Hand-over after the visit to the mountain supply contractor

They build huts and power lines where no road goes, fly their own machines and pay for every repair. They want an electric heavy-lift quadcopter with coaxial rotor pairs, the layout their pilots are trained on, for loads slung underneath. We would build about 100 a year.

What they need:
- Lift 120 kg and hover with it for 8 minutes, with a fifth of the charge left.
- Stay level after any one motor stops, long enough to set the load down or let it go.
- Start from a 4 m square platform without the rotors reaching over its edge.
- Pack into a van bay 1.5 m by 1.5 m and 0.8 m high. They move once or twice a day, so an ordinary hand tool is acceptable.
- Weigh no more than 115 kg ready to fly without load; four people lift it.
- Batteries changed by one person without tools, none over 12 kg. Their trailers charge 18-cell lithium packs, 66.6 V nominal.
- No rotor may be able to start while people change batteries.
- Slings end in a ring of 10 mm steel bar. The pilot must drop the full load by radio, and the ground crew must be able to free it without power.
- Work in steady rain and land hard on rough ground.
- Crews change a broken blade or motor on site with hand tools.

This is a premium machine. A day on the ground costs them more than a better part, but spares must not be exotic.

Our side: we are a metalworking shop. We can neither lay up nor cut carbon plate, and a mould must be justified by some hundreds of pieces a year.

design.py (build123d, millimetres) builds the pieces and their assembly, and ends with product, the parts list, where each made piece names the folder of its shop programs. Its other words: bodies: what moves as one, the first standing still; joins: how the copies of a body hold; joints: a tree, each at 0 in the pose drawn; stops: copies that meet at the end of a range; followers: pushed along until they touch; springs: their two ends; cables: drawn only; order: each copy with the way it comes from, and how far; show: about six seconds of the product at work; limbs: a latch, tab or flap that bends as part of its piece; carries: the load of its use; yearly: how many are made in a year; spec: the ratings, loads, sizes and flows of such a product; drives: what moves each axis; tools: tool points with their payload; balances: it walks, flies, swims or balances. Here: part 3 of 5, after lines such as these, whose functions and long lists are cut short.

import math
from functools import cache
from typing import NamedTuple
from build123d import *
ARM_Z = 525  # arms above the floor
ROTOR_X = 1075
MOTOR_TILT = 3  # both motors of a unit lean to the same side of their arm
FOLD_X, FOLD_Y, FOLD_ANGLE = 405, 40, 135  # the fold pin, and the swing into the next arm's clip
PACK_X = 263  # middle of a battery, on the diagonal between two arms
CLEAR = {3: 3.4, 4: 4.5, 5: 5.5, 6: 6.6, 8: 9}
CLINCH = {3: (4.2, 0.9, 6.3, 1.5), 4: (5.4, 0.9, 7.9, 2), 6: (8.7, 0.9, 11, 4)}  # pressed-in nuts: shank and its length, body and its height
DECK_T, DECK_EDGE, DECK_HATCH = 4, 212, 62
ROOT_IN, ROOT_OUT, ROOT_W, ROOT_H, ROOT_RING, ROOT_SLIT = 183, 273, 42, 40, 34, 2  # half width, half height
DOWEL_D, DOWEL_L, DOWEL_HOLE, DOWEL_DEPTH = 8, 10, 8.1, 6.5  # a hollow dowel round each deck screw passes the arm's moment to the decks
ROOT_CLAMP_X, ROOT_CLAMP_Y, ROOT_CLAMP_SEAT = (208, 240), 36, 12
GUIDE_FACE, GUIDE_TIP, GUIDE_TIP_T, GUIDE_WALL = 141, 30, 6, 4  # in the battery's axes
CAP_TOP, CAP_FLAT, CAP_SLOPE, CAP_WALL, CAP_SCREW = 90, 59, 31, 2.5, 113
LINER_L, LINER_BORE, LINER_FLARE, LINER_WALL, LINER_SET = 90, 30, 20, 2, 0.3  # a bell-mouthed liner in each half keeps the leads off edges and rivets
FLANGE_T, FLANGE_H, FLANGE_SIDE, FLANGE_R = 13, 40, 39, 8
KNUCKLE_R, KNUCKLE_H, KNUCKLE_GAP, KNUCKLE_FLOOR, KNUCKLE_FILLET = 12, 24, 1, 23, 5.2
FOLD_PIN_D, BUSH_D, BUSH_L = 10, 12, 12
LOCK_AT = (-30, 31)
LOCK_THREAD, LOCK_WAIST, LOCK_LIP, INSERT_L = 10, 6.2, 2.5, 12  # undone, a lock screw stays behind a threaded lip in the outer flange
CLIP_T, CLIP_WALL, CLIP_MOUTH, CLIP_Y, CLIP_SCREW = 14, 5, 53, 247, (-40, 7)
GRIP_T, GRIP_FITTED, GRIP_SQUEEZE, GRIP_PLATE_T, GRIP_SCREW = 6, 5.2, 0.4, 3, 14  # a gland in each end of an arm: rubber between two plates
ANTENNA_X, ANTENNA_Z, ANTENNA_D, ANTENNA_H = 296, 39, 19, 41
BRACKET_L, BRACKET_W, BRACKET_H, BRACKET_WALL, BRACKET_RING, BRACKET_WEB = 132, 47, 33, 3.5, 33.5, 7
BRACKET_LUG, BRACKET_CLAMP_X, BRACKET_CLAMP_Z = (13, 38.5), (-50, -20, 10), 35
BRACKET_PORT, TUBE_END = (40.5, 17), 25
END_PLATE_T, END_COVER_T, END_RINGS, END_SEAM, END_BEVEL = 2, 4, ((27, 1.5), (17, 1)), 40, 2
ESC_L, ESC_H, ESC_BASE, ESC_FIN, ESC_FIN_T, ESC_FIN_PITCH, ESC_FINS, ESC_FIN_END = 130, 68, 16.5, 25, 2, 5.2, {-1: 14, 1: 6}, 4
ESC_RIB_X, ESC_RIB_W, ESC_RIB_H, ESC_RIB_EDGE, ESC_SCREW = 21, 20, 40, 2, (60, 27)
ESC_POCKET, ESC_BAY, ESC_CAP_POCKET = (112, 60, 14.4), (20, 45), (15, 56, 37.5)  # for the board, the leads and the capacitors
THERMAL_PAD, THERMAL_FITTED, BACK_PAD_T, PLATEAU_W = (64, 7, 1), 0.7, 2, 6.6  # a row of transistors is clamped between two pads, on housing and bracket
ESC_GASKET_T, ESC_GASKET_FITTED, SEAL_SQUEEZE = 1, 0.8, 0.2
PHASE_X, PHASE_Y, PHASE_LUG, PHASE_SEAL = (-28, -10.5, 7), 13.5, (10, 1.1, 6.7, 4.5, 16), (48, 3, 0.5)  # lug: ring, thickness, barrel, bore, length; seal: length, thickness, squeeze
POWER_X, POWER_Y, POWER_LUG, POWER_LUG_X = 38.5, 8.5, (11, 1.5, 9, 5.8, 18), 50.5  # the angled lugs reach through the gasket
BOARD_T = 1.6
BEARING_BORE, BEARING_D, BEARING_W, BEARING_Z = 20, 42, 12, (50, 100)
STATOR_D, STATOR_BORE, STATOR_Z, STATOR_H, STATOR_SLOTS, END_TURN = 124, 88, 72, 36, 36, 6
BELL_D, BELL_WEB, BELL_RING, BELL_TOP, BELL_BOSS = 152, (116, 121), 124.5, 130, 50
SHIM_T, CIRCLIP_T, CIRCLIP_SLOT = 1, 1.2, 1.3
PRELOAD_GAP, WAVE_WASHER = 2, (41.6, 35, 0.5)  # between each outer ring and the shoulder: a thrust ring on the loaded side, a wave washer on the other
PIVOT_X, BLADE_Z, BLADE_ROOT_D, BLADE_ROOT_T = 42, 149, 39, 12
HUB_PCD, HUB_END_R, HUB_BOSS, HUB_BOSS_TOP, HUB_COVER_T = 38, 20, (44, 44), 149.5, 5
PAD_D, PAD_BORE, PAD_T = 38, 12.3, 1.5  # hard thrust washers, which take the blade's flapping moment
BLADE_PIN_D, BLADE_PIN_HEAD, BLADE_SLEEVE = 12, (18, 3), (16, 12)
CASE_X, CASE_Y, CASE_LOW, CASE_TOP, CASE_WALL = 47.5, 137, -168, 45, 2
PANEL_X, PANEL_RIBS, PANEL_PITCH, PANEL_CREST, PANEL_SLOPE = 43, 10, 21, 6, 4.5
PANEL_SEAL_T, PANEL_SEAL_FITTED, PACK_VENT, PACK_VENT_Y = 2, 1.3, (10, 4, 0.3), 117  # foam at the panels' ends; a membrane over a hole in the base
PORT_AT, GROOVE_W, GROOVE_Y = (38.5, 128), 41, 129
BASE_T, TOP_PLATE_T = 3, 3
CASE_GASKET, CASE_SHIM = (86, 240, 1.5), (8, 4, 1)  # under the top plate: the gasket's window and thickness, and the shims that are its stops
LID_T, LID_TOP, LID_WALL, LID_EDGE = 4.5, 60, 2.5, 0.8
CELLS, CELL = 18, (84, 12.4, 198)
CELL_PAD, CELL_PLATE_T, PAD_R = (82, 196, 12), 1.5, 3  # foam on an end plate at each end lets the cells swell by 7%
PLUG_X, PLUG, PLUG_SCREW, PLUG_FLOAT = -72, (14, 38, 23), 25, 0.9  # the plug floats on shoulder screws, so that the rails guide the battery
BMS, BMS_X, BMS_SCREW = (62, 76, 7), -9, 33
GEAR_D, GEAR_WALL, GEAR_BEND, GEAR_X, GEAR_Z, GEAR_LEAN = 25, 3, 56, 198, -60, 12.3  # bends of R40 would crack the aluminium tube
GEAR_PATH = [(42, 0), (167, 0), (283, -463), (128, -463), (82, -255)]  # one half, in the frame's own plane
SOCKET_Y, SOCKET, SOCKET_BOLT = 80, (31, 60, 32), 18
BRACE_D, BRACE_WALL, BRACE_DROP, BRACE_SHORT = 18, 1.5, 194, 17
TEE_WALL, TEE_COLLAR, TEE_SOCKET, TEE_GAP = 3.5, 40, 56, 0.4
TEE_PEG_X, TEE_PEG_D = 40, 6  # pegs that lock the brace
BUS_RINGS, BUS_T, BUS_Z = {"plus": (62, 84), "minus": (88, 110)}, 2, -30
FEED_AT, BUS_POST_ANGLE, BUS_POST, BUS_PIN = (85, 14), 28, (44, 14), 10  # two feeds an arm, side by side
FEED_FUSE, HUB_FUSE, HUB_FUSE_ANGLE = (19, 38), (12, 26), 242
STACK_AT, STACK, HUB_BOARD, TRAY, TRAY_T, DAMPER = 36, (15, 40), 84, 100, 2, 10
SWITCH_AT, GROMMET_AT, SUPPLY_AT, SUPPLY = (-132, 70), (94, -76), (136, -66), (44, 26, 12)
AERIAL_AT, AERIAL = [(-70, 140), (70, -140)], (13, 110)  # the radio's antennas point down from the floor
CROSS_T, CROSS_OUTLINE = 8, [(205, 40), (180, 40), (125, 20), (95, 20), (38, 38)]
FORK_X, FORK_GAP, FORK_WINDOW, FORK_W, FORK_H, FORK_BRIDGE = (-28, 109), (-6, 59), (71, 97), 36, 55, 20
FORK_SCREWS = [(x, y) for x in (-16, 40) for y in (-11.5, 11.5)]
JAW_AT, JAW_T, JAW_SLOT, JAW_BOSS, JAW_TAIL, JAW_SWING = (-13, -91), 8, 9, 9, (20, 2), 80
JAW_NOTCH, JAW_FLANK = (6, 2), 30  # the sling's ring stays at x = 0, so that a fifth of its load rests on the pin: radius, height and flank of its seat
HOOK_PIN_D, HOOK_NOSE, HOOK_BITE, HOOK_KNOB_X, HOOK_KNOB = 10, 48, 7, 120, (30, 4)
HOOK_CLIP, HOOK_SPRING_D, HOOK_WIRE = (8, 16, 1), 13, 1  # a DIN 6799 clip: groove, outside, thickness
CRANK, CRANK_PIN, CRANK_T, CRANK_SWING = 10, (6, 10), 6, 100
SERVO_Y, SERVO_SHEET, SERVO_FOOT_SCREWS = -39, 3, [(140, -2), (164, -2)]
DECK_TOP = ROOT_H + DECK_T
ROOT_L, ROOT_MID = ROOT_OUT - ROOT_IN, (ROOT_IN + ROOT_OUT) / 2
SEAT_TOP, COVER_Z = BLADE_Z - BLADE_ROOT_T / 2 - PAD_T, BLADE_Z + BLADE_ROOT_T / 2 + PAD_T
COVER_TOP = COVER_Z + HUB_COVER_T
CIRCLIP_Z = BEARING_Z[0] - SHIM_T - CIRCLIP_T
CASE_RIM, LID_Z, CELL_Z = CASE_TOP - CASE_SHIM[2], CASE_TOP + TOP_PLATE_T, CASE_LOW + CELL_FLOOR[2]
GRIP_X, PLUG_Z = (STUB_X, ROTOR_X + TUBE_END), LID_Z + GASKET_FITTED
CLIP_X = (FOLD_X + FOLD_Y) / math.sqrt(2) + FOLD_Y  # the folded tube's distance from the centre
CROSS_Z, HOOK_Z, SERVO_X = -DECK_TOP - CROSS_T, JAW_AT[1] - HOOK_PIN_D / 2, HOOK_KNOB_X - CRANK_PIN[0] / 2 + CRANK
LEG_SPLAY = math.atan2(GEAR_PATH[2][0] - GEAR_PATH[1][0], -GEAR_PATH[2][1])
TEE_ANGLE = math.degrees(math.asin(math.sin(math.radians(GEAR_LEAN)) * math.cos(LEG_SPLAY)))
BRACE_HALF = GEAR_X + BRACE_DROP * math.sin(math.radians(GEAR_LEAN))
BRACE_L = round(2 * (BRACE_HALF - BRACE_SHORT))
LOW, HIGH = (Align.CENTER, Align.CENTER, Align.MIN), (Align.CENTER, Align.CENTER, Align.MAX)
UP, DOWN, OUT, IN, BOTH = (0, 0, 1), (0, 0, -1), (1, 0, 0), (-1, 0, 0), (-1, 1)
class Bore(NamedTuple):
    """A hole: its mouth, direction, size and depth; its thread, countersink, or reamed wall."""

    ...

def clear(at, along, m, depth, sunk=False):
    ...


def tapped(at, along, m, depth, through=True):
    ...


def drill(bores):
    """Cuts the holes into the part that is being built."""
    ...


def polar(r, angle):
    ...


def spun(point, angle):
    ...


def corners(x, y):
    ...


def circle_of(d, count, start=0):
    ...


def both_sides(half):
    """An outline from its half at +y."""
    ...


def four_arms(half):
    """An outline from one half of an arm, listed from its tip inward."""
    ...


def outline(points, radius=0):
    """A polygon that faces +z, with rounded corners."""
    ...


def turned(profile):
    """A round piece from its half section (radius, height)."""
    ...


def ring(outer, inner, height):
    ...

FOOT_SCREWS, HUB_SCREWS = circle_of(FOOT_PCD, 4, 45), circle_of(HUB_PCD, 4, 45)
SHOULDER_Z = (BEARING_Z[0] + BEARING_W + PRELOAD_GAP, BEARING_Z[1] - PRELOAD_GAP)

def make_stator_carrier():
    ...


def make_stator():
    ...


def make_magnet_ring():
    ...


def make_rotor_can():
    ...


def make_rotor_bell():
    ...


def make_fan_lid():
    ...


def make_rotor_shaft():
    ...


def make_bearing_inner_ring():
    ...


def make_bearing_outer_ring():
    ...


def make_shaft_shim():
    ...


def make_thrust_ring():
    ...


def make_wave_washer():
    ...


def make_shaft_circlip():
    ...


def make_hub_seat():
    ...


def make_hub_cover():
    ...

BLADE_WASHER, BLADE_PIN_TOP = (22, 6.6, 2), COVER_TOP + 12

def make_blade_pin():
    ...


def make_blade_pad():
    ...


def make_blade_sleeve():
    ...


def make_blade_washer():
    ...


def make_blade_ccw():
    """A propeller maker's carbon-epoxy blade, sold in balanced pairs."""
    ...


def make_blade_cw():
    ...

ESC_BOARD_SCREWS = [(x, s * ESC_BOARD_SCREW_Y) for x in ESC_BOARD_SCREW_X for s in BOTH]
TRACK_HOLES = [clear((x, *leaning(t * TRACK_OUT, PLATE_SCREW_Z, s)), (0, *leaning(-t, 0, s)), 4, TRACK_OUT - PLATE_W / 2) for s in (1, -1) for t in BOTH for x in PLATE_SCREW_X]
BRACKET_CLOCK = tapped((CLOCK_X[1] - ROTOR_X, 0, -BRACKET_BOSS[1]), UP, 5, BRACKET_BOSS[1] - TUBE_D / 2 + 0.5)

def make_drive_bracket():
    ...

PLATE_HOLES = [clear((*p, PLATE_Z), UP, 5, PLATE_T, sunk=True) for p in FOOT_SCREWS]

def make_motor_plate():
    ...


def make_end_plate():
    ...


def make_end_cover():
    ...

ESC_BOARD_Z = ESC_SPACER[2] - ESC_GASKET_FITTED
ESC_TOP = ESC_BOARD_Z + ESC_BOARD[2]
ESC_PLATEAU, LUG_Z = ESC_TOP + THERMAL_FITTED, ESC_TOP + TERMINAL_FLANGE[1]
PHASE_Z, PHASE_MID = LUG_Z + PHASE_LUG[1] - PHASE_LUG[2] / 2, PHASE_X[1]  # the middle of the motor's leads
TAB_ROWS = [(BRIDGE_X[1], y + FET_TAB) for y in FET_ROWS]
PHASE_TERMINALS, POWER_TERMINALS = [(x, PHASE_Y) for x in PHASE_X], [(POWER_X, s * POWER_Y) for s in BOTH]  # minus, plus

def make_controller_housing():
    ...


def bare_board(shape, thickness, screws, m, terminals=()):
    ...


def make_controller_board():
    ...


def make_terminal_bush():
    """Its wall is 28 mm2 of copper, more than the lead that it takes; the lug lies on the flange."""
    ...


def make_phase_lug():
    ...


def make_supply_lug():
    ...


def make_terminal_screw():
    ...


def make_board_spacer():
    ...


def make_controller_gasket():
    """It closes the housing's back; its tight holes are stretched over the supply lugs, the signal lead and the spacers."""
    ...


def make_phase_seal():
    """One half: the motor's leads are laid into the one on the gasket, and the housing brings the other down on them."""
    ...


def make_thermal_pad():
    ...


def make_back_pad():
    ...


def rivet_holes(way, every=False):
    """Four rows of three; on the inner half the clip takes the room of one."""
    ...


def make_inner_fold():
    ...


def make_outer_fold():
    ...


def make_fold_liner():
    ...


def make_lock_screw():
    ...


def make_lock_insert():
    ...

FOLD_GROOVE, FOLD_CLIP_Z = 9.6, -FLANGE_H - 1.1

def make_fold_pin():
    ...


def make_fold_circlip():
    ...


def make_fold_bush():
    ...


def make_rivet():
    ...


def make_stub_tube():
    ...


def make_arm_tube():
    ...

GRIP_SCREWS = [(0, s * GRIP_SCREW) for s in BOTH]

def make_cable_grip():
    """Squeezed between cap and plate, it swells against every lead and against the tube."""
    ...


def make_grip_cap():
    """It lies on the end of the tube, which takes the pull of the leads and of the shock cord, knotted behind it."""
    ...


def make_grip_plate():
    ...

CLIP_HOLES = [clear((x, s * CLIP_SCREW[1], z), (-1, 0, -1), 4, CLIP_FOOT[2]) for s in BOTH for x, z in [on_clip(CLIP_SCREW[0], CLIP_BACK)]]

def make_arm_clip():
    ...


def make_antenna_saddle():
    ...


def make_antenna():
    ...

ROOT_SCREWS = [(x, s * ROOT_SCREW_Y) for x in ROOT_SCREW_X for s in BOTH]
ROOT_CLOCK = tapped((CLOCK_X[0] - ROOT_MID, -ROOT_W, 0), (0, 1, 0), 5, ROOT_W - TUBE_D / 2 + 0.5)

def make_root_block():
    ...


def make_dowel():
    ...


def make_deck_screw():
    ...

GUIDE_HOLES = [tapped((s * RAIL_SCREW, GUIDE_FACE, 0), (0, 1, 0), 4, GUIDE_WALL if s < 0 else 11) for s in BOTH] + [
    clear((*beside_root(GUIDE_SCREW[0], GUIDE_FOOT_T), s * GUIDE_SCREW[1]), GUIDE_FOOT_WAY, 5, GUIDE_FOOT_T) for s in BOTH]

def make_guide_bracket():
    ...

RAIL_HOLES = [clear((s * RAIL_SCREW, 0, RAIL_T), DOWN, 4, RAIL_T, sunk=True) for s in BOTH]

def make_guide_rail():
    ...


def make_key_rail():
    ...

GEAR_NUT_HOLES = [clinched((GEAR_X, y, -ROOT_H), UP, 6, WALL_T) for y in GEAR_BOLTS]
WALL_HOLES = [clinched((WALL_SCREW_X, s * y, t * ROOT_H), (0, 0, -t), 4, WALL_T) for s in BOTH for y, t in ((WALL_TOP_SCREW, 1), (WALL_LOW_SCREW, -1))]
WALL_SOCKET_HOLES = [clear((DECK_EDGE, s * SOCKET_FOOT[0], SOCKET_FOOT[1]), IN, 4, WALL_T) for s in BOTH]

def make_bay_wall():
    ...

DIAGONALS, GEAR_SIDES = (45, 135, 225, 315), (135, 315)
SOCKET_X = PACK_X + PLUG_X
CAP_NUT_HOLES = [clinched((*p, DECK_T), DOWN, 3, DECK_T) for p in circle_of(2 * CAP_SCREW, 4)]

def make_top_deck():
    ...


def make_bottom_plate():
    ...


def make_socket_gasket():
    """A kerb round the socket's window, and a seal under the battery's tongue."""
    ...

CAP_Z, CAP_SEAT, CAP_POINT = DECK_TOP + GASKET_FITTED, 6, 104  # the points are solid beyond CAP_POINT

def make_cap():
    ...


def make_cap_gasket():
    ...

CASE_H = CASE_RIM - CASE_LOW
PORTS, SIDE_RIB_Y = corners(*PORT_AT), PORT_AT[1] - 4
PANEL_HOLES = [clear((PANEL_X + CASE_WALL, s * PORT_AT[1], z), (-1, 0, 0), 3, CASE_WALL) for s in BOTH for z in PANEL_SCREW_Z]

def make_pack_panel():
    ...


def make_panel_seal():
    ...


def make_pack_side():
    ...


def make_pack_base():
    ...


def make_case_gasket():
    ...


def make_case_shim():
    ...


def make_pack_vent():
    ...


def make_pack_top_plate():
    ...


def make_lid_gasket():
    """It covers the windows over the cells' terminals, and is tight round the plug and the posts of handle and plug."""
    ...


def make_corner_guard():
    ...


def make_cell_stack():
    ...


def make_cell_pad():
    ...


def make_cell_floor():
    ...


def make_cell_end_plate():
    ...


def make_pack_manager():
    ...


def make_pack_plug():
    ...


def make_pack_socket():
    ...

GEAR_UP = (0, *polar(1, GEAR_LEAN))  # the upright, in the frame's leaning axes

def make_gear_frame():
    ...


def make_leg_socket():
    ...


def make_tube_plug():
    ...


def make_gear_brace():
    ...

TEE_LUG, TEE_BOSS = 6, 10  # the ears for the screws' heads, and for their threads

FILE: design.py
TEE_SCREWS = [spun((-GEAR_D / 2 - 5.5, 0), -TEE_ANGLE), (26, BRACE_D / 2 + 5), (26, -BRACE_D / 2 - 5)]
TEE_PILOTS = [Bore((x, 0, z), (0, -1, 0), 3.3, 2 * TEE_BOSS) for x, z in TEE_SCREWS]  # the screws cut their own thread


def brace_clamp(side):
    """One half of the tee: x along the brace, the leg leaning in the xz plane."""
    with BuildPart() as clamp:
        with Locations(Rot(0, TEE_ANGLE, 0)):
            Cylinder(GEAR_D / 2 + TEE_WALL, TEE_COLLAR)
        with Locations(Rot(0, 90, 0)):
            Cylinder(BRACE_D / 2 + TEE_WALL, TEE_SOCKET, align=LOW)
        with BuildSketch(Plane.XZ):
            with Locations(Location(TEE_SCREWS[0], -TEE_ANGLE)):
                RectangleRounded(11, TEE_COLLAR - 12, 3)
            with Locations((20, 0)):
                RectangleRounded(23, 2 * TEE_SCREWS[1][1] + 10, 4)
        extrude(amount=TEE_LUG if side > 0 else TEE_BOSS, both=True)
        with Locations(Rot(0, TEE_ANGLE, 0)):
            Cylinder(GEAR_D / 2, 2 * TEE_COLLAR, mode=Mode.SUBTRACT)
        with Locations(Location((BRACE_SHORT - 1, 0, 0), (0, 90, 0))):
            Cylinder(BRACE_D / 2, TEE_SOCKET, align=LOW, mode=Mode.SUBTRACT)
        with Locations(Plane((TEE_PEG_X, side * (BRACE_D / 2 + 1), 0), z_dir=(0, -side, 0))):
            Cylinder(TEE_PEG_D / 2, BRACE_WALL + 2.5, align=LOW)
        drill(TEE_PILOTS if side < 0 else [hole for x, z in TEE_SCREWS for hole in (clear((x, 0, z), (0, 1, 0), 4, TEE_LUG), Bore((x, TEE_LUG, z), (0, 1, 0), 8.8, 12))])
        split(bisect_by=Plane((0, side * TEE_GAP, 0), z_dir=(0, side, 0)))
    return clamp.part


def make_tee_screw():
    with BuildPart() as piece:
        add(turned([(0, -16), (0.4, -16), (2.1, -12.6), (2.1, 0), (4, 0), (4, 2), (2.6, 3.5), (0, 3.5)]))
        with Locations((0, 0, 3.5)):
            for turn in (0, 90):
                Box(4.4, 1, 1.8, rotation=(0, 0, turn), align=HIGH, mode=Mode.SUBTRACT)
    return piece.part


def make_brace_clamp_left():
    return brace_clamp(1)


def make_brace_clamp_right():
    return brace_clamp(-1)


# ======== Power bus and avionics ========
BUS_MID = (BUS_RINGS["plus"][1] + BUS_RINGS["minus"][0]) / 2
BUS_PIN_X = sum(BUS_RINGS["minus"]) / 2 - BUS_MID
BUS_PLACES = [Rot(0, 0, 90 * k) * place for k in range(4) for place in (*(Pos(FEED_AT[0], s * FEED_AT[1]) for s in BOTH), Rot(0, 0, 45) * Pos(BUS_MID, 0))]
HUB_FUSE_AT = polar(BUS_MID - BUS_PIN_X, HUB_FUSE_ANGLE)


def bus_ring(pole):
    inner, outer = BUS_RINGS[pole]
    with BuildPart() as bar:
        with BuildSketch():
            Circle(outer)
            Circle(inner, mode=Mode.SUBTRACT)
            with Locations(*[place * Pos((inner + outer) / 2 - BUS_MID, 0) for place in BUS_PLACES]):
                Circle(BUS_PIN / 2 + 0.1, mode=Mode.SUBTRACT)
            with Locations(*circle_of(inner + outer, 4, BUS_POST_ANGLE), *[HUB_FUSE_AT] * (pole == "plus")):
                Circle(CLEAR[4] / 2, mode=Mode.SUBTRACT)
        extrude(amount=BUS_T)
    return bar.part


def make_plus_bus():
    return bus_ring("plus")


def make_minus_bus():
    return bus_ring("minus")


POST_H = BUS_Z + ROOT_H
POST_HOLES = [tapped((x, 0, POST_H), DOWN, 4, POST_H) for x in (-BUS_PIN_X, 0, BUS_PIN_X)]


def post_outline():
    with BuildSketch() as flat:
        RectangleRounded(*BUS_POST, 3)
    return flat.sketch


def make_bus_post():
    with BuildPart() as post:
        extrude(post_outline(), amount=POST_H)
        drill(POST_HOLES)
    return post.part


POWER_SOCKET, POWER_PLUG, PLUG_POLES = (46, 18, 14), (48, 18, 28), (6, 21)  # heights of the minus and the plus terminal
PLUS_TERMINAL = Bore((POWER_PLUG[0] / 2, 0, PLUG_POLES[1]), IN, 6, 10)


def power_key(play):
    """The plug's nose: one end is bevelled, so that it goes in one way only."""
    x, y = POWER_SOCKET[0] / 2 - 2 + play, POWER_SOCKET[1] / 2 - 2 + play
    return outline(both_sides([(x, y - 3), (x - 3, y), (-x, y)]))


def make_power_socket():
    with BuildPart() as socket:
        Box(*POWER_SOCKET, align=LOW)
        with Locations((-BUS_PIN_X, 0), (BUS_PIN_X, 0)):
            Cylinder(BUS_PIN / 2, BUS_T + 1.5, align=HIGH)
        with BuildSketch(Plane.XY.offset(POWER_SOCKET[2])):
            add(power_key(0))
        extrude(amount=-10, mode=Mode.SUBTRACT)
    return socket.part


def make_power_plug():
    with BuildPart() as plug:
        Box(*POWER_PLUG, align=LOW)
        extrude(power_key(0), amount=-9.5)
        drill([PLUS_TERMINAL])
    return plug.part


def make_feed_fuse():
    """Its stud goes into the plug's plus terminal, and the lead's lug is screwed to its far end."""
    r, length = FEED_FUSE[0] / 2, FEED_FUSE[1]
    return turned([(0, -8), (3, -8), (3, 0), (r - 1, 0), (r, 1), (r, length - 1), (r - 1, length), (0, length)])


def make_hub_fuse():
    r, high, pin = HUB_FUSE[0] / 2, HUB_FUSE[1], CLEAR[4] / 2 - 0.1
    return turned([(0, -BUS_T - 1.5), (pin, -BUS_T - 1.5), (pin, 0), (r, 0), (r, high - 8), (r - 1, high - 8), (r - 1, high), (0, high)])


STACK_POSTS = corners(STACK_AT, STACK_AT)
HUB_BOARD_Z = STACK[0] - ROOT_H
TRAY_Z = HUB_BOARD_Z + BOARD_T + STACK[1] + DAMPER


def hub_board_outline():
    return outline(circle_of(HUB_BOARD * math.sqrt(2), 4, 45), 4)


def make_hub_board():
    return bare_board(hub_board_outline(), BOARD_T, STACK_POSTS, 4)


def standoff(length, stud):
    with BuildPart() as post:
        with BuildSketch():
            RegularPolygon(3.5, 6, major_radius=False)
        extrude(amount=length)
        if stud:
            Cylinder(2, stud, align=HIGH)
        drill([Bore((0, 0, length), DOWN, 4, 11 if stud else length)])
    return post.part


def make_board_standoff():
    return standoff(STACK[0], 0)


def make_tray_standoff():
    return standoff(STACK[1], 8)


def make_tray_damper():
    return turned([(0, -10), (2, -10), (2, 0), (5, 0), (5, DAMPER), (2, DAMPER), (2, DAMPER + 10), (0, DAMPER + 10)])


def make_avionics_tray():
    with BuildPart() as tray:
        with BuildSketch():
            Rectangle(TRAY, TRAY)
            RegularPolygon(DECK_HATCH - 3, 8, major_radius=False, rotation=22.5, mode=Mode.INTERSECT)
            with Locations(*STACK_POSTS):
                Circle(CLEAR[4] / 2, mode=Mode.SUBTRACT)
        extrude(amount=TRAY_T)
    return tray.part


FLIGHT_UNIT, SIDE_UNIT, SIDE_UNIT_Y = (72, 46, 18), (56, 22, 13), 36
FLIGHT_SOCKETS, SIDE_SOCKETS, SOCKET_DEPTH = [(16, 12), (-18, -12), (-18, 12)], [(-18, 0), (0, 0), (18, 0)], 4


def boxed_unit(size, sockets):
    """A cased module with keyed sockets in its top."""
    with BuildPart() as unit:
        with BuildSketch():
            RectangleRounded(*size[:2], 3)
        extrude(amount=size[2])
        chamfer(unit.edges().group_by(Axis.Z)[-1], 1.5)
        with Locations(*[(*p, size[2]) for p in sockets]):
            Box(10, 5, SOCKET_DEPTH, align=HIGH, mode=Mode.SUBTRACT)
    return unit.part


def make_flight_controller():
    return boxed_unit(FLIGHT_UNIT, FLIGHT_SOCKETS)


def make_satellite_receiver():
    return boxed_unit(SIDE_UNIT, SIDE_SOCKETS)


def make_radio():
    return boxed_unit(SIDE_UNIT, SIDE_SOCKETS)


def make_radio_antenna():
    r, length = AERIAL[0] / 2, AERIAL[1]
    return turned([(0, -7), (4, -7), (4, 0), (r, 0), (r, 25), (r - 2, length - 2), (r - 4, length), (0, length)])


SUPPLY_SOCKETS = [(-14, -6), (14, 6)]


def make_servo_supply():
    return boxed_unit(SUPPLY, SUPPLY_SOCKETS)


SWITCH_PIVOT, SWITCH_THROW, SWITCH_LEADS = 7.8, 10, [(-4.75, s * 5.25, -28) for s in BOTH]


def make_arming_switch():
    with BuildPart() as switch:
        Box(29, 19, 20, align=HIGH)
        Cylinder(6, 12, align=LOW)
        with Locations(*SWITCH_LEADS):
            Box(13, 8, 8, align=LOW)  # each pole's tabs are potted with their lead
        with Locations((0, 0, SWITCH_PIVOT)):
            Sphere(4.35, mode=Mode.SUBTRACT)
            Cylinder(3.6, 5, align=LOW, mode=Mode.SUBTRACT)
    return switch.part

def make_arming_lever():
    with BuildPart() as lever:
        Sphere(4.3)
        Cone(2, 2.45, 16, align=LOW)
        with Locations((0, 0, 6)):
            Cone(2.8, 3.1, 10, align=LOW)  # this sleeve is pulled to free the lever
    return lever.part


def make_switch_nut():
    return nut(12, 14, 2.5)


def make_grommet():
    return turned([(2.5, -1.5), (6, -1.5), (6, 0), (4, 0), (4, DECK_T), (6, DECK_T), (6, DECK_T + 1.5), (2.5, DECK_T + 1.5)])


# ======== Cargo release ========
CROSS_SCREWS = [spun(p, 90 * k) for k in range(4) for p in ROOT_SCREWS[:2]]
CROSS_HOLES = [clear((*p, CROSS_T), DOWN, 5, CROSS_T) for p in CROSS_SCREWS] + [clear((*p, CROSS_T), DOWN, 6, CROSS_T, sunk=True) for p in FORK_SCREWS] + [
    tapped((*p, CROSS_T), DOWN, 4, CROSS_T) for p in SERVO_FOOT_SCREWS]


def cross_outline():
    return outline(four_arms(CROSS_OUTLINE), 8)


def make_load_cross():
    with BuildPart() as cross:
        extrude(cross_outline(), amount=CROSS_T)
        drill(CROSS_HOLES)
    return cross.part


FORK_HOLES = [tapped((*p, 0), DOWN, 6, 13.5, through=False) for p in FORK_SCREWS] + [clear((JAW_AT[0], FORK_W / 2, JAW_AT[1] - CROSS_Z), (0, -1, 0), 6, FORK_W)]
FORK_GUIDE = Bore((FORK_X[1], 0, HOOK_Z - CROSS_Z), IN, BUSH_D, FORK_X[1] - FORK_GAP[1], ream=True)


def fork_outline():
    """A bridge on three legs: the jaw turns in one, and the pin slides in the other two, with its spring between them."""
    left, right = FORK_X
    gaps = [p for near, far in (FORK_GAP, FORK_WINDOW) for p in ((near, -FORK_H), (near, -FORK_BRIDGE), (far, -FORK_BRIDGE), (far, -FORK_H))]
    with BuildSketch() as flat:
        add(outline([(left, 0), (left, 5 - FORK_H), (left + 5, -FORK_H), *gaps, (right, -FORK_H), (right, 0)]))
        fillet([v for v in flat.vertices() if v.Y == -FORK_BRIDGE], 5.2)
    return flat.sketch


def jaw_slot():
    with BuildSketch() as flat:
        with Locations((FORK_X[0] - 1, 0)):
            Rectangle(FORK_GAP[0] + 8 - FORK_X[0], JAW_SLOT, align=(Align.MIN, Align.CENTER))
    return flat.sketch


def make_hook_fork():
    with BuildPart() as fork:
        with BuildSketch(Plane.XZ):
            add(fork_outline())
        extrude(amount=FORK_W / 2, both=True)
        with BuildSketch(Plane.XY.offset(-FORK_BRIDGE)):
            add(jaw_slot())
        extrude(amount=FORK_BRIDGE - FORK_H, mode=Mode.SUBTRACT)
        drill([*FORK_HOLES, FORK_GUIDE])
    return fork.part


JAW_ROOM = CROSS_Z - FORK_BRIDGE - JAW_AT[1]  # from the pivot up to the bridge
JAW_HOLE = Bore((0, 0, JAW_T), DOWN, 6.2, JAW_T)


def jaw_outline():
    """From its pivot: the notch for the sling's ring, the tip that lies on the pin, a ramp above it that pushes the pin back on shutting, and a tail that stops it when open."""
    tip, top, (r, seat) = HOOK_NOSE + HOOK_BITE - JAW_AT[0], JAW_ROOM - 0.6, JAW_NOTCH
    tail = polar(JAW_TAIL[0], 180 + JAW_SWING - math.degrees(math.asin((JAW_ROOM - JAW_TAIL[1]) / JAW_TAIL[0])))
    centre = Vector(-JAW_AT[0], seat + r)
    flank = centre + Vector(polar(r, JAW_FLANK - 90))
    upper = [tuple(p)[:2] for p in (centre, flank, flank + Vector(polar(16, JAW_FLANK)))]
    with BuildSketch() as flat:
        Circle(JAW_BOSS)
        with Locations(tail):
            Circle(JAW_TAIL[1])
        make_hull()
        add(outline([(0, seat + r), *upper, (tip - 18, top), (tip - 11, top), (tip, 1.5), (tip, 0), (tip - 12, 0), (20, -13), (0, -JAW_BOSS + 0.5)]))
        with Locations(centre):
            Circle(r, mode=Mode.SUBTRACT)
    return flat.sketch


def make_hook_jaw():
    with BuildPart() as jaw:
        extrude(jaw_outline(), amount=JAW_T)
        drill([JAW_HOLE])
    return jaw.part


HOOK_SLOT = (FORK_WINDOW[0], FORK_WINDOW[0] + HOOK_CLIP[2] + 0.1)  # the clip in it is the pin's stop, and the seat of its spring
HOOK_SPRING_X = (FORK_WINDOW[0] + HOOK_CLIP[2], FORK_WINDOW[1])


def hook_pin_outside(stock=0):
    """The crank pushes on the head, which is also the knob that frees the load by hand."""
    r, groove, (knob, thick), x = HOOK_PIN_D / 2 - 0.015 + stock, HOOK_CLIP[0] / 2, HOOK_KNOB, HOOK_KNOB_X
    return [(r - 1, HOOK_NOSE), (r, HOOK_NOSE + 1), (r, HOOK_SLOT[0]), (groove, HOOK_SLOT[0]), (groove, HOOK_SLOT[1]), (r, HOOK_SLOT[1]), (r, x), (knob / 2, x), (knob / 2, x + thick - 1), (knob / 2 - 1, x + thick)]


def make_hook_pin():
    profile = hook_pin_outside()
    return turned([(0, profile[0][1]), *profile, (0, profile[-1][1])])


def make_hook_bush():
    r = BUSH_D / 2
    return turned([(HOOK_PIN_D / 2, 0), (r - 0.2, 0), (r, 0.6), (r, BUSH_L - 0.6), (r - 0.2, BUSH_L), (HOOK_PIN_D / 2, BUSH_L)])


def make_hook_clip():
    groove, outside, thick = HOOK_CLIP
    with BuildPart() as clip:
        add(ring(outside, groove, thick))
        Box(outside, 0.65 * groove, thick, align=(Align.MIN, Align.CENTER, Align.MIN), mode=Mode.SUBTRACT)
    return clip.part


def make_hook_spring():
    return ring(HOOK_SPRING_D, HOOK_SPRING_D - 2 * HOOK_WIRE, HOOK_SPRING_X[1] - HOOK_SPRING_X[0])


def make_crank_pin():
    r, length = CRANK_PIN[0] / 2, CRANK_PIN[1]
    with BuildPart() as pin:
        add(turned([(0, -CRANK_T), (r, -CRANK_T), (r, length - 0.4), (r - 0.4, length), (0, length)]))
        with Locations((0, 0, length)):
            Box(2 * r, 1, 1.5, align=HIGH, mode=Mode.SUBTRACT)
    return pin.part


SERVO, SERVO_EARS, SERVO_AXIS, SERVO_UP = (66, 30, 56), (83, 75, 17.8, 4), 16.5, 15  # large servo case
SERVO_BOSS, SERVO_SPLINE = (18, 2), 8
SERVO_MID, CRANK_TOP = SERVO_AXIS - SERVO[0] / 2, SERVO_UP + SERVO_BOSS[1] + 0.5 + CRANK_T
SERVO_SCREWS = [(SERVO_MID + x, y) for x, y in corners(SERVO_EARS[1] / 2, SERVO_EARS[2] / 2)]


def make_servo_case():
    with BuildPart() as case:
        with Locations((SERVO_MID, 0, SERVO_UP)):
            Box(*SERVO, align=HIGH)
        fillet(case.edges().filter_by(Axis.Z), 1)
        with Locations((SERVO_MID, 0, 0)):
            Box(SERVO_EARS[0], SERVO[1], SERVO_EARS[3], align=LOW)
        with Locations((0, 0, SERVO_UP)):
            Cylinder(SERVO_BOSS[0] / 2, SERVO_BOSS[1], align=LOW)
        drill([*(clear((*p, 0), UP, 4, SERVO_EARS[3]) for p in SERVO_SCREWS), Bore((0, 0, SERVO_UP + SERVO_BOSS[1]), DOWN, SERVO_SPLINE, SERVO_BOSS[1] + 0.4)])
    return case.part


def make_servo_crank():
    with BuildPart() as crank:
        with Locations((0, 0, SERVO_UP - 0.3)):
            Cylinder(SERVO_SPLINE / 2 - 0.05, CRANK_T, align=LOW)
        with BuildSketch(Plane.XY.offset(CRANK_TOP)):
            with Locations((CRANK / 2, 0)):
                SlotCenterToCenter(CRANK, 14)
        extrude(amount=-CRANK_T)
        drill([tapped((CRANK, 0, CRANK_TOP), DOWN, CRANK_PIN[0], CRANK_T)])
    return crank.part


SERVO_PLATE, SERVO_NECK, SERVO_FOOT = (94, 42), 60, 50
SERVO_BRACKET_HOLES = [tapped((*p, 0), DOWN, 4, SERVO_SHEET) for p in SERVO_SCREWS]
SERVO_RISE = CROSS_Z - HOOK_Z


def make_servo_bracket():
    """In the servo's axes: x toward the fork, y up, z along its shaft."""
    t = SERVO_SHEET
    with BuildPart() as bracket:
        with BuildSketch(Plane.YZ.offset(SERVO_MID)):
            for inset, mode in ((0, Mode.ADD), (t, Mode.SUBTRACT)):
                with Locations((SERVO_RISE - inset, inset - t)):
                    RectangleRounded(2 * SERVO_RISE, 2 * SERVO_FOOT, 2 * t - inset, align=(Align.MAX, Align.MIN), mode=mode)
            with Locations((SERVO_RISE, -t)):
                Rectangle(SERVO_RISE, SERVO_FOOT, align=(Align.MAX, Align.MIN), mode=Mode.INTERSECT)
        extrude(amount=SERVO_NECK / 2, both=True)
        with Locations((SERVO_MID, 0, 0)):
            Box(*SERVO_PLATE, t, align=HIGH)
            Box(SERVO[0] + 0.6, SERVO[1] + 0.6, t, align=HIGH, mode=Mode.SUBTRACT)
        drill(SERVO_BRACKET_HOLES + [clear((SERVO_X - x, SERVO_RISE, y - SERVO_Y), (0, -1, 0), 4, t) for x, y in SERVO_FOOT_SCREWS])
    return bracket.part


# ======== Standard screws and nuts: the head bears on z = 0 ========
SOCKET_HEAD = {3: (5.5, 2.5), 4: (7, 3), 5: (8.5, 4), 6: (10, 5), 8: (13, 6)}  # head, key
BUTTON_HEAD = {3: (5.7, 1.65, 2), 4: (7.6, 2.2, 2.5), 5: (9.5, 2.75, 3)}
SUNK_KEY = {3: 2, 4: 2.5, 5: 3, 6: 4}


@cache
def screw(name):
    kind, size = name.split(" M")
    m, length = (int(n) for n in size.split("x"))
    tip = min(0.12 * m, 0.6)
    shank = [(0, -length), (m / 2 - tip, -length), (m / 2, tip - length)]
    if kind == "ISO4762":
        (d, key), top = SOCKET_HEAD[m], m
        head = [(m / 2, 0), (d / 2, 0), (d / 2, 0.9 * m), (0.45 * d, m)]
    elif kind == "ISO7380":
        d, top, key = BUTTON_HEAD[m]
        head = [(m / 2, 0), (d / 2, 0), (d / 2, 0.15 * top), (0.42 * d, 0.55 * top), (0.24 * d, top)]
    else:
        key, top = SUNK_KEY[m], 0
        head = [(m / 2, -0.62 * m), (1.12 * m, 0)]
    with BuildPart() as piece:
        add(turned(shank + head + [(0, top)]))
        with BuildSketch(Plane.XY.offset(top)):
            RegularPolygon(key / 2, 6, major_radius=False)
        extrude(amount=-0.55 * m if kind == "ISO4762" else -0.35 * m, mode=Mode.SUBTRACT)
    return piece.part


def nut(m, across, high, collar=0):
    with BuildPart() as piece:
        with BuildSketch():
            RegularPolygon(across / 2, 6, major_radius=False)
        extrude(amount=high)
        if collar:
            with Locations((0, 0, high)):
                Cone(0.47 * across, 0.4 * across, collar, align=LOW)
        Cylinder(m / 2, high + collar, align=LOW, mode=Mode.SUBTRACT)
    return piece.part


@cache
def pressed_nut(m):
    shank, deep, body, high = CLINCH[m]
    return turned([(m / 2, -deep), (shank / 2, -deep), (shank / 2, 0), (body / 2, 0), (body / 2, high), (m / 2, high)])


@cache
def lock_nut(m):
    return nut(m, *{4: (7, 3.2, 1.8), 6: (10, 5.2, 1.8)}[m])


# ======== Where the pieces stand ========
def facing(at, z, x=None):
    return Plane(at, x_dir=x, z_dir=z).location


def into(bore, lift=0):
    """The place of a screw whose head bears so far above the hole's mouth."""
    return facing(bore.at, -Vector(bore.along)) * Pos(0, 0, lift)


def behind(bore):
    """The place of a nut at the hole's far end."""
    return facing(bore.at, bore.along) * Pos(0, 0, bore.depth)


def each(places, *within):
    """Every one of the local places in every one of the outer ones."""
    return [place * local for place in places for local in within]


def spots(points, z, turn=Rot()):
    return [Pos(*p, z) * turn for p in points]


FLIP, HALF_TURNS = Rot(180, 0, 0), (Rot(), Rot(0, 0, 180))
CENTRE = Pos(0, 0, ARM_Z)
ARMS = [CENTRE * Rot(0, 0, 90 * k) for k in range(4)]
BAYS = [CENTRE * Rot(0, 0, a) for a in DIAGONALS]
ROOTS, FOLDS, UNITS = (each(ARMS, Pos(x, 0, 0)) for x in (ROOT_MID, FOLD_X, ROTOR_X))
ANTENNA_ARMS = (0, 3)
SADDLES = [ARMS[k] * Pos(ANTENNA_X, 0, 0) for k in ANTENNA_ARMS]
CLIPS = each(ARMS, Rot(0, 0, -45) * facing((CLIP_X, CLIP_Y, 0), (0, -1, 0), (1, 0, 0)))
LOCKS = each(FOLDS, *(facing((FLANGE_T, LOCK_AT[0], s * LOCK_AT[1]), (1, 0, 0)) for s in BOTH))
MOTORS = each(UNITS, Rot(-MOTOR_TILT, 0, 0), Rot(0, 180, 0) * Rot(-MOTOR_TILT, 0, 0))  # upper, lower
ROTORS = each(MOTORS, Rot(0, 0, 90))
PIVOTS = each(ROTORS, *(turn * Pos(PIVOT_X, 0, 0) for turn in HALF_TURNS))
BLADES = [pivot * Pos(0, 0, BLADE_Z) * (FLIP if j // 2 % 2 else Rot()) for j, pivot in enumerate(PIVOTS)]
ANTICLOCKWISE = [(i // 2 + i) % 2 == 0 for i in range(8)]  # seen from above: neighbours and partners turn against each other
CONTROLLERS = each(UNITS, *(facing((0, s * (BRACKET_W + ESC_GASKET_FITTED), 0), (0, s, 0), (1, 0, 0)) for s in BOTH))
GRIPS = each(ARMS, *(facing((x, 0, 0), (s, 0, 0), (0, 1, 0)) for x, s in zip(GRIP_X, BOTH)))
RING_Z = (SHOULDER_Z[0] - PRELOAD_GAP, SHOULDER_Z[1])  # an upper motor pulls on its foot bearing, a lower one pushes on the other
END_PLATES, END_COVERS = (each(UNITS, facing((s * BRACKET_L / 2, 0, 0), (s, 0, 0), (0, 1, 0))) for s in BOTH)
PACKS = each(BAYS, Pos(PACK_X, 0, 0))
PACK_ENDS, GUIDES = each(PACKS, *HALF_TURNS), each(PACKS, Rot(), FLIP)
RAILS = each(PACK_ENDS, facing((0, GUIDE_FACE, 0), (0, -1, 0), (1, 0, 0)))
GUARD_TURNS = [(PORT_AT, 0), ((-PORT_AT[0], PORT_AT[1]), 90), ((-PORT_AT[0], -PORT_AT[1]), 180), ((PORT_AT[0], -PORT_AT[1]), 270)]
TOP_GUARDS = [Pos(*p, LID_Z + LID_T) * Rot(0, 0, a) for p, a in GUARD_TURNS]
LOW_GUARDS = [FLIP * Pos(*p, BASE_T - CASE_LOW) * Rot(0, 0, a) for p, a in GUARD_TURNS]
GEAR_BAYS = [CENTRE * Rot(0, 0, a) for a in GEAR_SIDES]
GEARS = each(GEAR_BAYS, facing((GEAR_X, 0, GEAR_Z), (GEAR_UP[1], 0, GEAR_UP[2]), (0, 1, 0)))
LEG_SOCKETS = each(GEAR_BAYS, *(Pos(GEAR_X, s * SOCKET_Y, GEAR_Z) for s in BOTH))
BRACE_Y, BRACE_Z = GEAR_PATH[1][0] + BRACE_DROP * math.tan(LEG_SPLAY), GEAR_Z - BRACE_DROP * GEAR_UP[1]
TEES = each(GEAR_BAYS, *(facing((BRACE_HALF, s * BRACE_Y, BRACE_Z), (0, -s * math.tan(LEG_SPLAY), GEAR_UP[1]), (-1, 0, 0)) for s in BOTH))
BRACES = each(GEAR_BAYS, facing((-BRACE_L / 2, BRACE_Y, BRACE_Z), (1, 0, 0), (0, GEAR_UP[1], math.tan(LEG_SPLAY))))
BOTTOM, DECK, CROSS, TRAY_PLACE = (CENTRE * Pos(0, 0, z) for z in (-DECK_TOP, ROOT_H, CROSS_Z, TRAY_Z))
POSTS = [CENTRE * Rot(0, 0, BUS_POST_ANGLE + 90 * k) * Pos(BUS_MID, 0, -ROOT_H) for k in range(4)]
POWER_SOCKETS = each(each([CENTRE], *BUS_PLACES), Pos(0, 0, BUS_Z + BUS_T))  # for each arm: two feeds, then the next battery
POWER_PLUGS = each(POWER_SOCKETS, Pos(0, 0, POWER_SOCKET[2]))
FEED_PLUGS = [place for n, place in enumerate(POWER_PLUGS) if n % 3 < 2]
SWITCH = CENTRE * Pos(*SWITCH_AT, -ROOT_H) * FLIP
SERVO_PLACE = CENTRE * facing((SERVO_X, SERVO_Y, HOOK_Z), (0, 1, 0), (-1, 0, 0))
JAW = CENTRE * facing((JAW_AT[0], JAW_T / 2, JAW_AT[1]), (0, -1, 0), OUT)
HOOK = CENTRE * facing((0, 0, HOOK_Z), OUT, UP)
SUPPLY_PLACE = CENTRE * Pos(*SUPPLY_AT, -ROOT_H)

SCREWS = {
    "Cross screw": "ISO4762 M5x30", "Root clamp screw": "ISO4762 M5x20", "Guide screw": "ISO4762 M5x12",
    "Rail screw": "ISO10642 M4x16", "Wall screw": "ISO7380 M4x8", "Socket screw": "ISO7380 M4x8", "Cap screw": "ISO7380 M3x16", "Clip screw": "ISO7380 M4x10",
    "Bracket clamp screw": "ISO4762 M4x25", "End plate screw": "ISO7380 M4x10", "End cover screw": "ISO10642 M4x12", "Controller screw": "ISO4762 M4x25",
    "Board screw": "ISO7380 M3x12", "Grip screw": "ISO7380 M3x12", "Plate screw": "ISO7380 M4x12", "Motor screw": "ISO10642 M5x16", "Hub screw": "ISO4762 M6x30",
    "Panel screw": "ISO7380 M3x10", "Top guard screw": "ISO4762 M4x20", "Low guard screw": "ISO4762 M4x12", "Lid screw": "ISO7380 M3x8", "Module screw": "ISO7380 M3x5",
    "Root pin screw": "ISO4762 M5x16", "Bracket pin screw": "ISO7380 M5x10", "Jaw bolt": "ISO4762 M6x45",
    "Gear bolt": "ISO4762 M6x45", "Post screw": "ISO10642 M4x12", "Bus screw": "ISO7380 M4x10", "Stack screw": "ISO10642 M4x10",
    "Fork screw": "ISO10642 M6x20", "Servo screw": "ISO7380 M4x8", "Servo bracket screw": "ISO7380 M4x8"}


def put(piece, places):
    shape = screw(SCREWS[piece]) if isinstance(piece, str) else piece
    return [place * shape for place in places]


if __name__ == "__main__":
    guard, pad, deck_screw = make_corner_guard(), make_blade_pad(), make_deck_screw()
    assembly = Compound(children=[
        BOTTOM * make_bottom_plate(),  # Bottom plate-1
        DECK * make_top_deck(),  # Top deck-1
        *put(make_root_block(), ROOTS),  # Root block
        *put("Root clamp screw", each(ROOTS, *(Pos(x - ROOT_MID, ROOT_CLAMP_Y, ROOT_CLAMP_SEAT) for x in ROOT_CLAMP_X))),  # Root clamp screw
        *put("Root pin screw", each(ROOTS, into(ROOT_CLOCK))),  # Root pin screw
        *put(make_dowel(), each(ARMS, *spots(ROOT_SCREWS, -DECK_TOP), *spots(ROOT_SCREWS, DECK_TOP - DOWEL_L))),  # Dowel
        *put(deck_screw, each(ARMS, *spots(ROOT_SCREWS, DECK_TOP))),  # Deck screw
        *put(deck_screw, each(ARMS, *spots(ROOT_SCREWS[2:], -DECK_TOP, FLIP))),  # Floor screw
        *put("Cross screw", each(ARMS, *spots(ROOT_SCREWS[:2], CROSS_Z, FLIP))),  # Cross screw
        *put(make_guide_bracket(), GUIDES),  # Guide bracket
        *put("Guide screw", each(GUIDES, *map(into, GUIDE_HOLES[2:]))),  # Guide screw
        *put(make_key_rail(), RAILS[::2]),  # Key rail
        *put(make_guide_rail(), RAILS[1::2]),  # Guide rail
        *put("Rail screw", each(RAILS, *map(into, RAIL_HOLES))),  # Rail screw
        *put(make_bay_wall(), BAYS),  # Bay wall
        *put(pressed_nut(4), each(BAYS, *map(behind, WALL_HOLES))),  # Wall nut
        *put("Wall screw", each(BAYS, *(into(b, DECK_T) for b in WALL_HOLES))),  # Wall screw
        *put(make_pack_socket(), each(BAYS, Pos(SOCKET_X, 0, ROOT_H))),  # Pack socket
        *put("Socket screw", each(BAYS, *map(into, WALL_SOCKET_HOLES))),  # Socket screw
        *put(make_socket_gasket(), each(BAYS, Pos(SOCKET_X, 0, DECK_TOP))),  # Socket gasket
        CENTRE * Pos(0, 0, DECK_TOP) * make_cap_gasket(),  # Cap gasket-1
        CENTRE * Pos(0, 0, CAP_Z) * make_cap(),  # Cap-1
        *put(pressed_nut(3), each([DECK], *map(behind, CAP_NUT_HOLES))),  # Cap nut
        *put("Cap screw", each(ARMS, Pos(CAP_SCREW, 0, CAP_Z + CAP_SEAT))),  # Cap screw
        *put(make_gear_frame(), GEARS),  # Gear frame
        *put(make_tube_plug(), each(GEARS, *(facing((s * GEAR_PATH[0][0], 0, 0), (-s, 0, 0)) for s in BOTH))),  # Tube plug
        *put(make_leg_socket(), LEG_SOCKETS),  # Leg socket
        *put("Gear bolt", each(LEG_SOCKETS, *(Pos(0, s * SOCKET_BOLT, -SOCKET[2] / 2) * FLIP for s in BOTH))),  # Gear bolt
        *put(pressed_nut(6), each(GEAR_BAYS, *map(behind, GEAR_NUT_HOLES))),  # Gear nut
        *put(make_gear_brace(), BRACES),  # Gear brace
        *put(make_brace_clamp_left(), TEES),  # Brace clamp left
        *put(make_brace_clamp_right(), TEES),  # Brace clamp right
        *put(make_tee_screw(), each(TEES, *(facing((x, TEE_LUG, z), (0, 1, 0)) for x, z in TEE_SCREWS))),  # Tee screw
        *put(make_bus_post(), POSTS),  # Bus post
        *put("Post screw", each(POSTS, Pos(0, 0, -DECK_T) * FLIP)),  # Post screw
        CENTRE * Pos(0, 0, BUS_Z) * make_plus_bus(),  # Plus bus-1
        CENTRE * Pos(0, 0, BUS_Z) * make_minus_bus(),  # Minus bus-1
        *put("Bus screw", each(POSTS, *(Pos(s * BUS_PIN_X, 0, POST_H + BUS_T) for s in BOTH))),  # Bus screw
        *put(make_power_socket(), POWER_SOCKETS),  # Power socket
        *put(make_power_plug(), POWER_PLUGS),  # Power plug
        *put(make_feed_fuse(), each(FEED_PLUGS, into(PLUS_TERMINAL))),  # Feed fuse
        CENTRE * Pos(*HUB_FUSE_AT, BUS_Z + BUS_T) * make_hub_fuse(),  # Hub fuse-1
        SUPPLY_PLACE * make_servo_supply(),  # Servo supply-1
        *put(make_radio_antenna(), each([BOTTOM], *spots(AERIAL_AT, 0, FLIP))),  # Radio antenna
        *put(make_board_standoff(), each([CENTRE], *spots(STACK_POSTS, -ROOT_H))),  # Board standoff
        *put("Stack screw", each([BOTTOM], *spots(STACK_POSTS, 0, FLIP))),  # Stack screw
        CENTRE * Pos(0, 0, HUB_BOARD_Z) * make_hub_board(),  # Hub board-1
        *put(make_tray_standoff(), each([CENTRE], *spots(STACK_POSTS, HUB_BOARD_Z + BOARD_T))),  # Tray standoff
        *put(make_tray_damper(), each([TRAY_PLACE], *spots(STACK_POSTS, -DAMPER))),  # Tray damper
        TRAY_PLACE * make_avionics_tray(),  # Avionics tray-1
        *put(lock_nut(4), each([TRAY_PLACE], *spots(STACK_POSTS, TRAY_T))),  # Tray nut
        TRAY_PLACE * Pos(0, 0, TRAY_T) * make_flight_controller(),  # Flight controller-1
        TRAY_PLACE * Pos(0, -SIDE_UNIT_Y, TRAY_T) * make_satellite_receiver(),  # Satellite receiver-1
        TRAY_PLACE * Pos(0, SIDE_UNIT_Y, TRAY_T) * make_radio(),  # Radio-1
        SWITCH * make_arming_switch(),  # Arming switch-1
        SWITCH * Pos(0, 0, SWITCH_PIVOT) * Rot(0, -SWITCH_THROW, 0) * make_arming_lever(),  # Arming lever-1
        SWITCH * Pos(0, 0, DECK_T) * make_switch_nut(),  # Switch nut-1
        BOTTOM * Pos(*GROMMET_AT) * make_grommet(),  # Grommet-1
        CROSS * make_load_cross(),  # Load cross-1
        CROSS * make_hook_fork(),  # Hook fork-1
        *put("Fork screw", each([CROSS], *spots(FORK_SCREWS, CROSS_T))),  # Fork screw
        JAW * make_hook_jaw(),  # Hook jaw-1
        CROSS * into(FORK_HOLES[-1]) * screw(SCREWS["Jaw bolt"]),  # Jaw bolt-1
        CROSS * behind(FORK_HOLES[-1]) * lock_nut(6),  # Jaw nut-1
        HOOK * make_hook_pin(),  # Hook pin-1
        *put(make_hook_bush(), each([HOOK], Pos(0, 0, FORK_GAP[1]), Pos(0, 0, FORK_WINDOW[1]))),  # Hook bush
        HOOK * Pos(0, 0, HOOK_SLOT[0]) * make_hook_clip(),  # Hook clip-1
        HOOK * Pos(0, 0, HOOK_SPRING_X[0]) * make_hook_spring(),  # Hook spring-1
        SERVO_PLACE * make_servo_bracket(),  # Servo bracket-1
        *put("Servo bracket screw", each([CROSS], *spots(SERVO_FOOT_SCREWS, -SERVO_SHEET, FLIP))),  # Servo bracket screw
        SERVO_PLACE * make_servo_case(),  # Servo case-1
        SERVO_PLACE * make_servo_crank(),  # Servo crank-1
        SERVO_PLACE * Pos(CRANK, 0, CRANK_TOP) * make_crank_pin(),  # Crank pin-1
        *put("Servo screw", each([SERVO_PLACE], *spots(SERVO_SCREWS, SERVO_EARS[3]))),  # Servo screw
        *put(make_stub_tube(), [fold * (FLIP if k in ANTENNA_ARMS else Rot()) for k, fold in enumerate(FOLDS)]),  # Stub tube
        *put(make_inner_fold(), FOLDS),  # Inner fold
        *put(make_rivet(), each(FOLDS, *map(into, rivet_holes(-1) + rivet_holes(1)))),  # Rivet
        *put(make_arm_clip(), CLIPS),  # Arm clip
        *put("Clip screw", each(CLIPS, *map(into, CLIP_HOLES))),  # Clip screw
        *put(make_antenna_saddle(), SADDLES),  # Antenna saddle
        *put(make_antenna(), each(SADDLES, Pos(0, 0, ANTENNA_Z))),  # Antenna
        *put(make_fold_pin(), each(FOLDS, Pos(0, FOLD_Y, 0))),  # Fold pin
        *put(make_fold_circlip(), each(FOLDS, Pos(0, FOLD_Y, FOLD_CLIP_Z + 0.05))),  # Fold circlip
        *put(make_lock_insert(), each(FOLDS, *(facing(((INSERT_L - FLANGE_T) / 2, LOCK_AT[0], s * LOCK_AT[1]), IN) for s in BOTH))),  # Lock insert
        *put(make_lock_screw(), LOCKS),  # Lock screw
        *put(make_fold_liner(), each(FOLDS, *(facing((s * LINER_SET, 0, 0), (s, 0, 0)) for s in BOTH))),  # Fold liner
        *put(make_outer_fold(), FOLDS),  # Outer fold
        *put(make_fold_bush(), each(FOLDS, *(Pos(0, FOLD_Y, 0) * turn * Pos(0, 0, KNUCKLE_H) for turn in (Rot(), FLIP)))),  # Fold bush
        *put(make_arm_tube(), FOLDS),  # Arm tube
        *put(make_cable_grip(), each(GRIPS, Pos(0, 0, -(GRIP_T + GRIP_FITTED) / 2))),  # Cable grip
        *put(make_grip_cap(), GRIPS),  # Grip cap
        *put(make_grip_plate(), each(GRIPS, Pos(0, 0, -GRIP_FITTED - GRIP_PLATE_T))),  # Grip plate
        *put("Grip screw", each(GRIPS, *spots(GRIP_SCREWS, GRIP_PLATE_T))),  # Grip screw
        *put(make_drive_bracket(), UNITS),  # Drive bracket
        *put("Bracket clamp screw", each(UNITS, *(facing((x, -BRACKET_LUG[0], BRACKET_CLAMP_Z), (0, -1, 0)) for x in BRACKET_CLAMP_X))),  # Bracket clamp screw
        *put("Bracket pin screw", each(UNITS, into(BRACKET_CLOCK))),  # Bracket pin screw
        *put(make_end_plate(), END_PLATES),  # End plate
        *put("End plate screw", each(END_PLATES, *spots(corners(*BRACKET_PORT), END_PLATE_T))),  # End plate screw
        *put(make_end_cover(), END_COVERS),  # End cover
        *put("End cover screw", each(END_COVERS, *spots(corners(*BRACKET_PORT), END_COVER_T))),  # End cover screw
        *put(make_controller_housing(), CONTROLLERS),  # Controller housing
        *put("Controller screw", each(CONTROLLERS, *spots(corners(*ESC_SCREW), ESC_BASE))),  # Controller screw
        *put(make_controller_gasket(), each(CONTROLLERS, Pos(0, 0, -ESC_GASKET_FITTED))),  # Controller gasket
        *put(make_phase_seal(), each(CONTROLLERS, *(facing((PHASE_MID, (ESC_POCKET[1] + (1 - s) * PHASE_SEAL[1]) / 2, PHASE_Z), (0, s, 0), OUT) for s in BOTH))),  # Phase seal
        *put(make_board_spacer(), each(CONTROLLERS, *spots(ESC_BOARD_SCREWS, -ESC_GASKET_FITTED))),  # Board spacer
        *put(make_controller_board(), each(CONTROLLERS, Pos(0, 0, ESC_BOARD_Z))),  # Controller board
        *put(make_thermal_pad(), each(CONTROLLERS, *spots(TAB_ROWS, ESC_PLATEAU - THERMAL_PAD[2]))),  # Thermal pad

        *put(make_back_pad(), each(CONTROLLERS, *spots(TAB_ROWS, -ESC_GASKET_FITTED))),  # Back pad
        *put("Board screw", each(CONTROLLERS, *spots(ESC_BOARD_SCREWS, ESC_TOP))),  # Board screw
        *put(make_terminal_bush(), each(CONTROLLERS, *spots(PHASE_TERMINALS + POWER_TERMINALS, ESC_TOP))),  # Terminal bush
        *put(make_phase_lug(), each(CONTROLLERS, *spots(PHASE_TERMINALS, LUG_Z, Rot(0, 0, 90)))),  # Phase lug
        *put(make_supply_lug(), each(CONTROLLERS, *spots(POWER_TERMINALS, LUG_Z))),  # Supply lug
        *put(make_terminal_screw(), each(CONTROLLERS, *spots(PHASE_TERMINALS, LUG_Z + PHASE_LUG[1]), *spots(POWER_TERMINALS, LUG_Z + POWER_LUG[1]))),  # Terminal screw
        *put(make_motor_plate(), MOTORS),  # Motor plate
        *put("Plate screw", each(UNITS, *map(into, TRACK_HOLES))),  # Plate screw
        *put(make_stator_carrier(), MOTORS),  # Stator carrier
        *put("Motor screw", each(MOTORS, *map(into, PLATE_HOLES))),  # Motor screw
        *put(make_stator(), each(MOTORS, Pos(0, 0, STATOR_Z))),  # Stator
        *put(make_bearing_outer_ring(), each(MOTORS, *(Pos(0, 0, z) for z in BEARING_Z))),  # Bearing outer ring
        *put(make_bearing_inner_ring(), each(MOTORS, *(Pos(0, 0, z) for z in BEARING_Z))),  # Bearing inner ring
        *put(make_thrust_ring(), [motor * Pos(0, 0, RING_Z[i % 2]) for i, motor in enumerate(MOTORS)]),  # Thrust ring
        *put(make_wave_washer(), [motor * Pos(0, 0, RING_Z[1 - i % 2]) for i, motor in enumerate(MOTORS)]),  # Wave washer
        *put(make_rotor_shaft(), ROTORS),  # Rotor shaft
        *put(make_shaft_shim(), each(ROTORS, Pos(0, 0, BEARING_Z[0] - SHIM_T))),  # Shaft shim
        *put(make_shaft_circlip(), each(ROTORS, Pos(0, 0, CIRCLIP_Z))),  # Shaft circlip
        *put(make_rotor_bell(), ROTORS),  # Rotor bell
        *put(make_rotor_can(), ROTORS),  # Rotor can
        *put(make_magnet_ring(), each(ROTORS, Pos(0, 0, STATOR_Z - 1))),  # Magnet ring
        *put(make_fan_lid(), each(ROTORS, Pos(0, 0, BELL_TOP))),  # Fan lid
        *put(make_hub_seat(), ROTORS),  # Hub seat
        *put("Hub screw", each(ROTORS, *spots(HUB_SCREWS, HUB_BOSS_TOP))),  # Hub screw
        *put(make_blade_pin(), PIVOTS),  # Blade pin
        *put(pad, each(PIVOTS, Pos(0, 0, SEAT_TOP), Pos(0, 0, COVER_Z - PAD_T))),  # Blade pad
        *put(make_blade_ccw(), [place for j, place in enumerate(BLADES) if ANTICLOCKWISE[j // 2]]),  # Blade CCW
        *put(make_blade_cw(), [place for j, place in enumerate(BLADES) if not ANTICLOCKWISE[j // 2]]),  # Blade CW
        *put(make_blade_sleeve(), each(BLADES, Pos(0, 0, -BLADE_SLEEVE[1] / 2))),  # Blade sleeve
        *put(make_hub_cover(), each(ROTORS, Pos(0, 0, COVER_Z))),  # Hub cover
        *put(make_blade_washer(), each(PIVOTS, Pos(0, 0, COVER_TOP))),  # Blade washer
        *put(lock_nut(6), each(PIVOTS, Pos(0, 0, COVER_TOP + BLADE_WASHER[2]))),  # Blade nut
        *put(make_pack_base(), each(PACKS, Pos(0, 0, CASE_LOW - BASE_T))),  # Pack base
        *put(make_pack_vent(), each(PACKS, Pos(0, PACK_VENT_Y, CASE_LOW))),  # Pack vent
        *put(make_pack_side(), PACK_ENDS),  # Pack side
        *put(make_panel_seal(), each(PACK_ENDS, *(facing((s * (CASE_X + PANEL_X) / 2, CASE_Y - CASE_WALL, CASE_LOW + CASE_H / 2), (0, -1, 0), UP) for s in BOTH))),  # Panel seal
        *put(make_pack_panel(), PACK_ENDS),  # Pack panel
        *put("Panel screw", each(PACK_ENDS, *map(into, PANEL_HOLES))),  # Panel screw
        *put(make_cell_floor(), each(PACKS, Pos(0, 0, CASE_LOW))),  # Cell floor
        *put(make_cell_stack(), each(PACKS, Pos(0, 0, CELL_Z))),  # Cell stack
        *put(make_cell_pad(), each(PACK_ENDS, facing((0, CELLS * CELL[1] / 2, CELL_Z + CELL[2] / 2), (0, 1, 0), (1, 0, 0)))),  # Cell pad
        *put(make_cell_end_plate(), each(PACK_ENDS, facing((0, SIDE_RIB_Y - CELL_PLATE_T, CELL_Z + CELL[2] / 2), (0, 1, 0), (1, 0, 0)))),  # Cell end plate
        *put(make_case_gasket(), each(PACKS, Pos(0, 0, CASE_TOP - CASE_GASKET[2]))),  # Case gasket
        *put(make_case_shim(), each(PACKS, *spots(PORTS, CASE_RIM))),  # Case shim
        *put(make_pack_top_plate(), each(PACKS, Pos(0, 0, CASE_TOP))),  # Pack top plate
        *put(make_pack_manager(), each(PACKS, Pos(BMS_X, 0, CASE_TOP) * FLIP)),  # Pack manager
        *put(make_lid_gasket(), each(PACKS, Pos(0, 0, LID_Z))),  # Lid gasket
        *put(make_pack_plug(), each(PACKS, Pos(PLUG_X, 0, PLUG_Z))),  # Pack plug
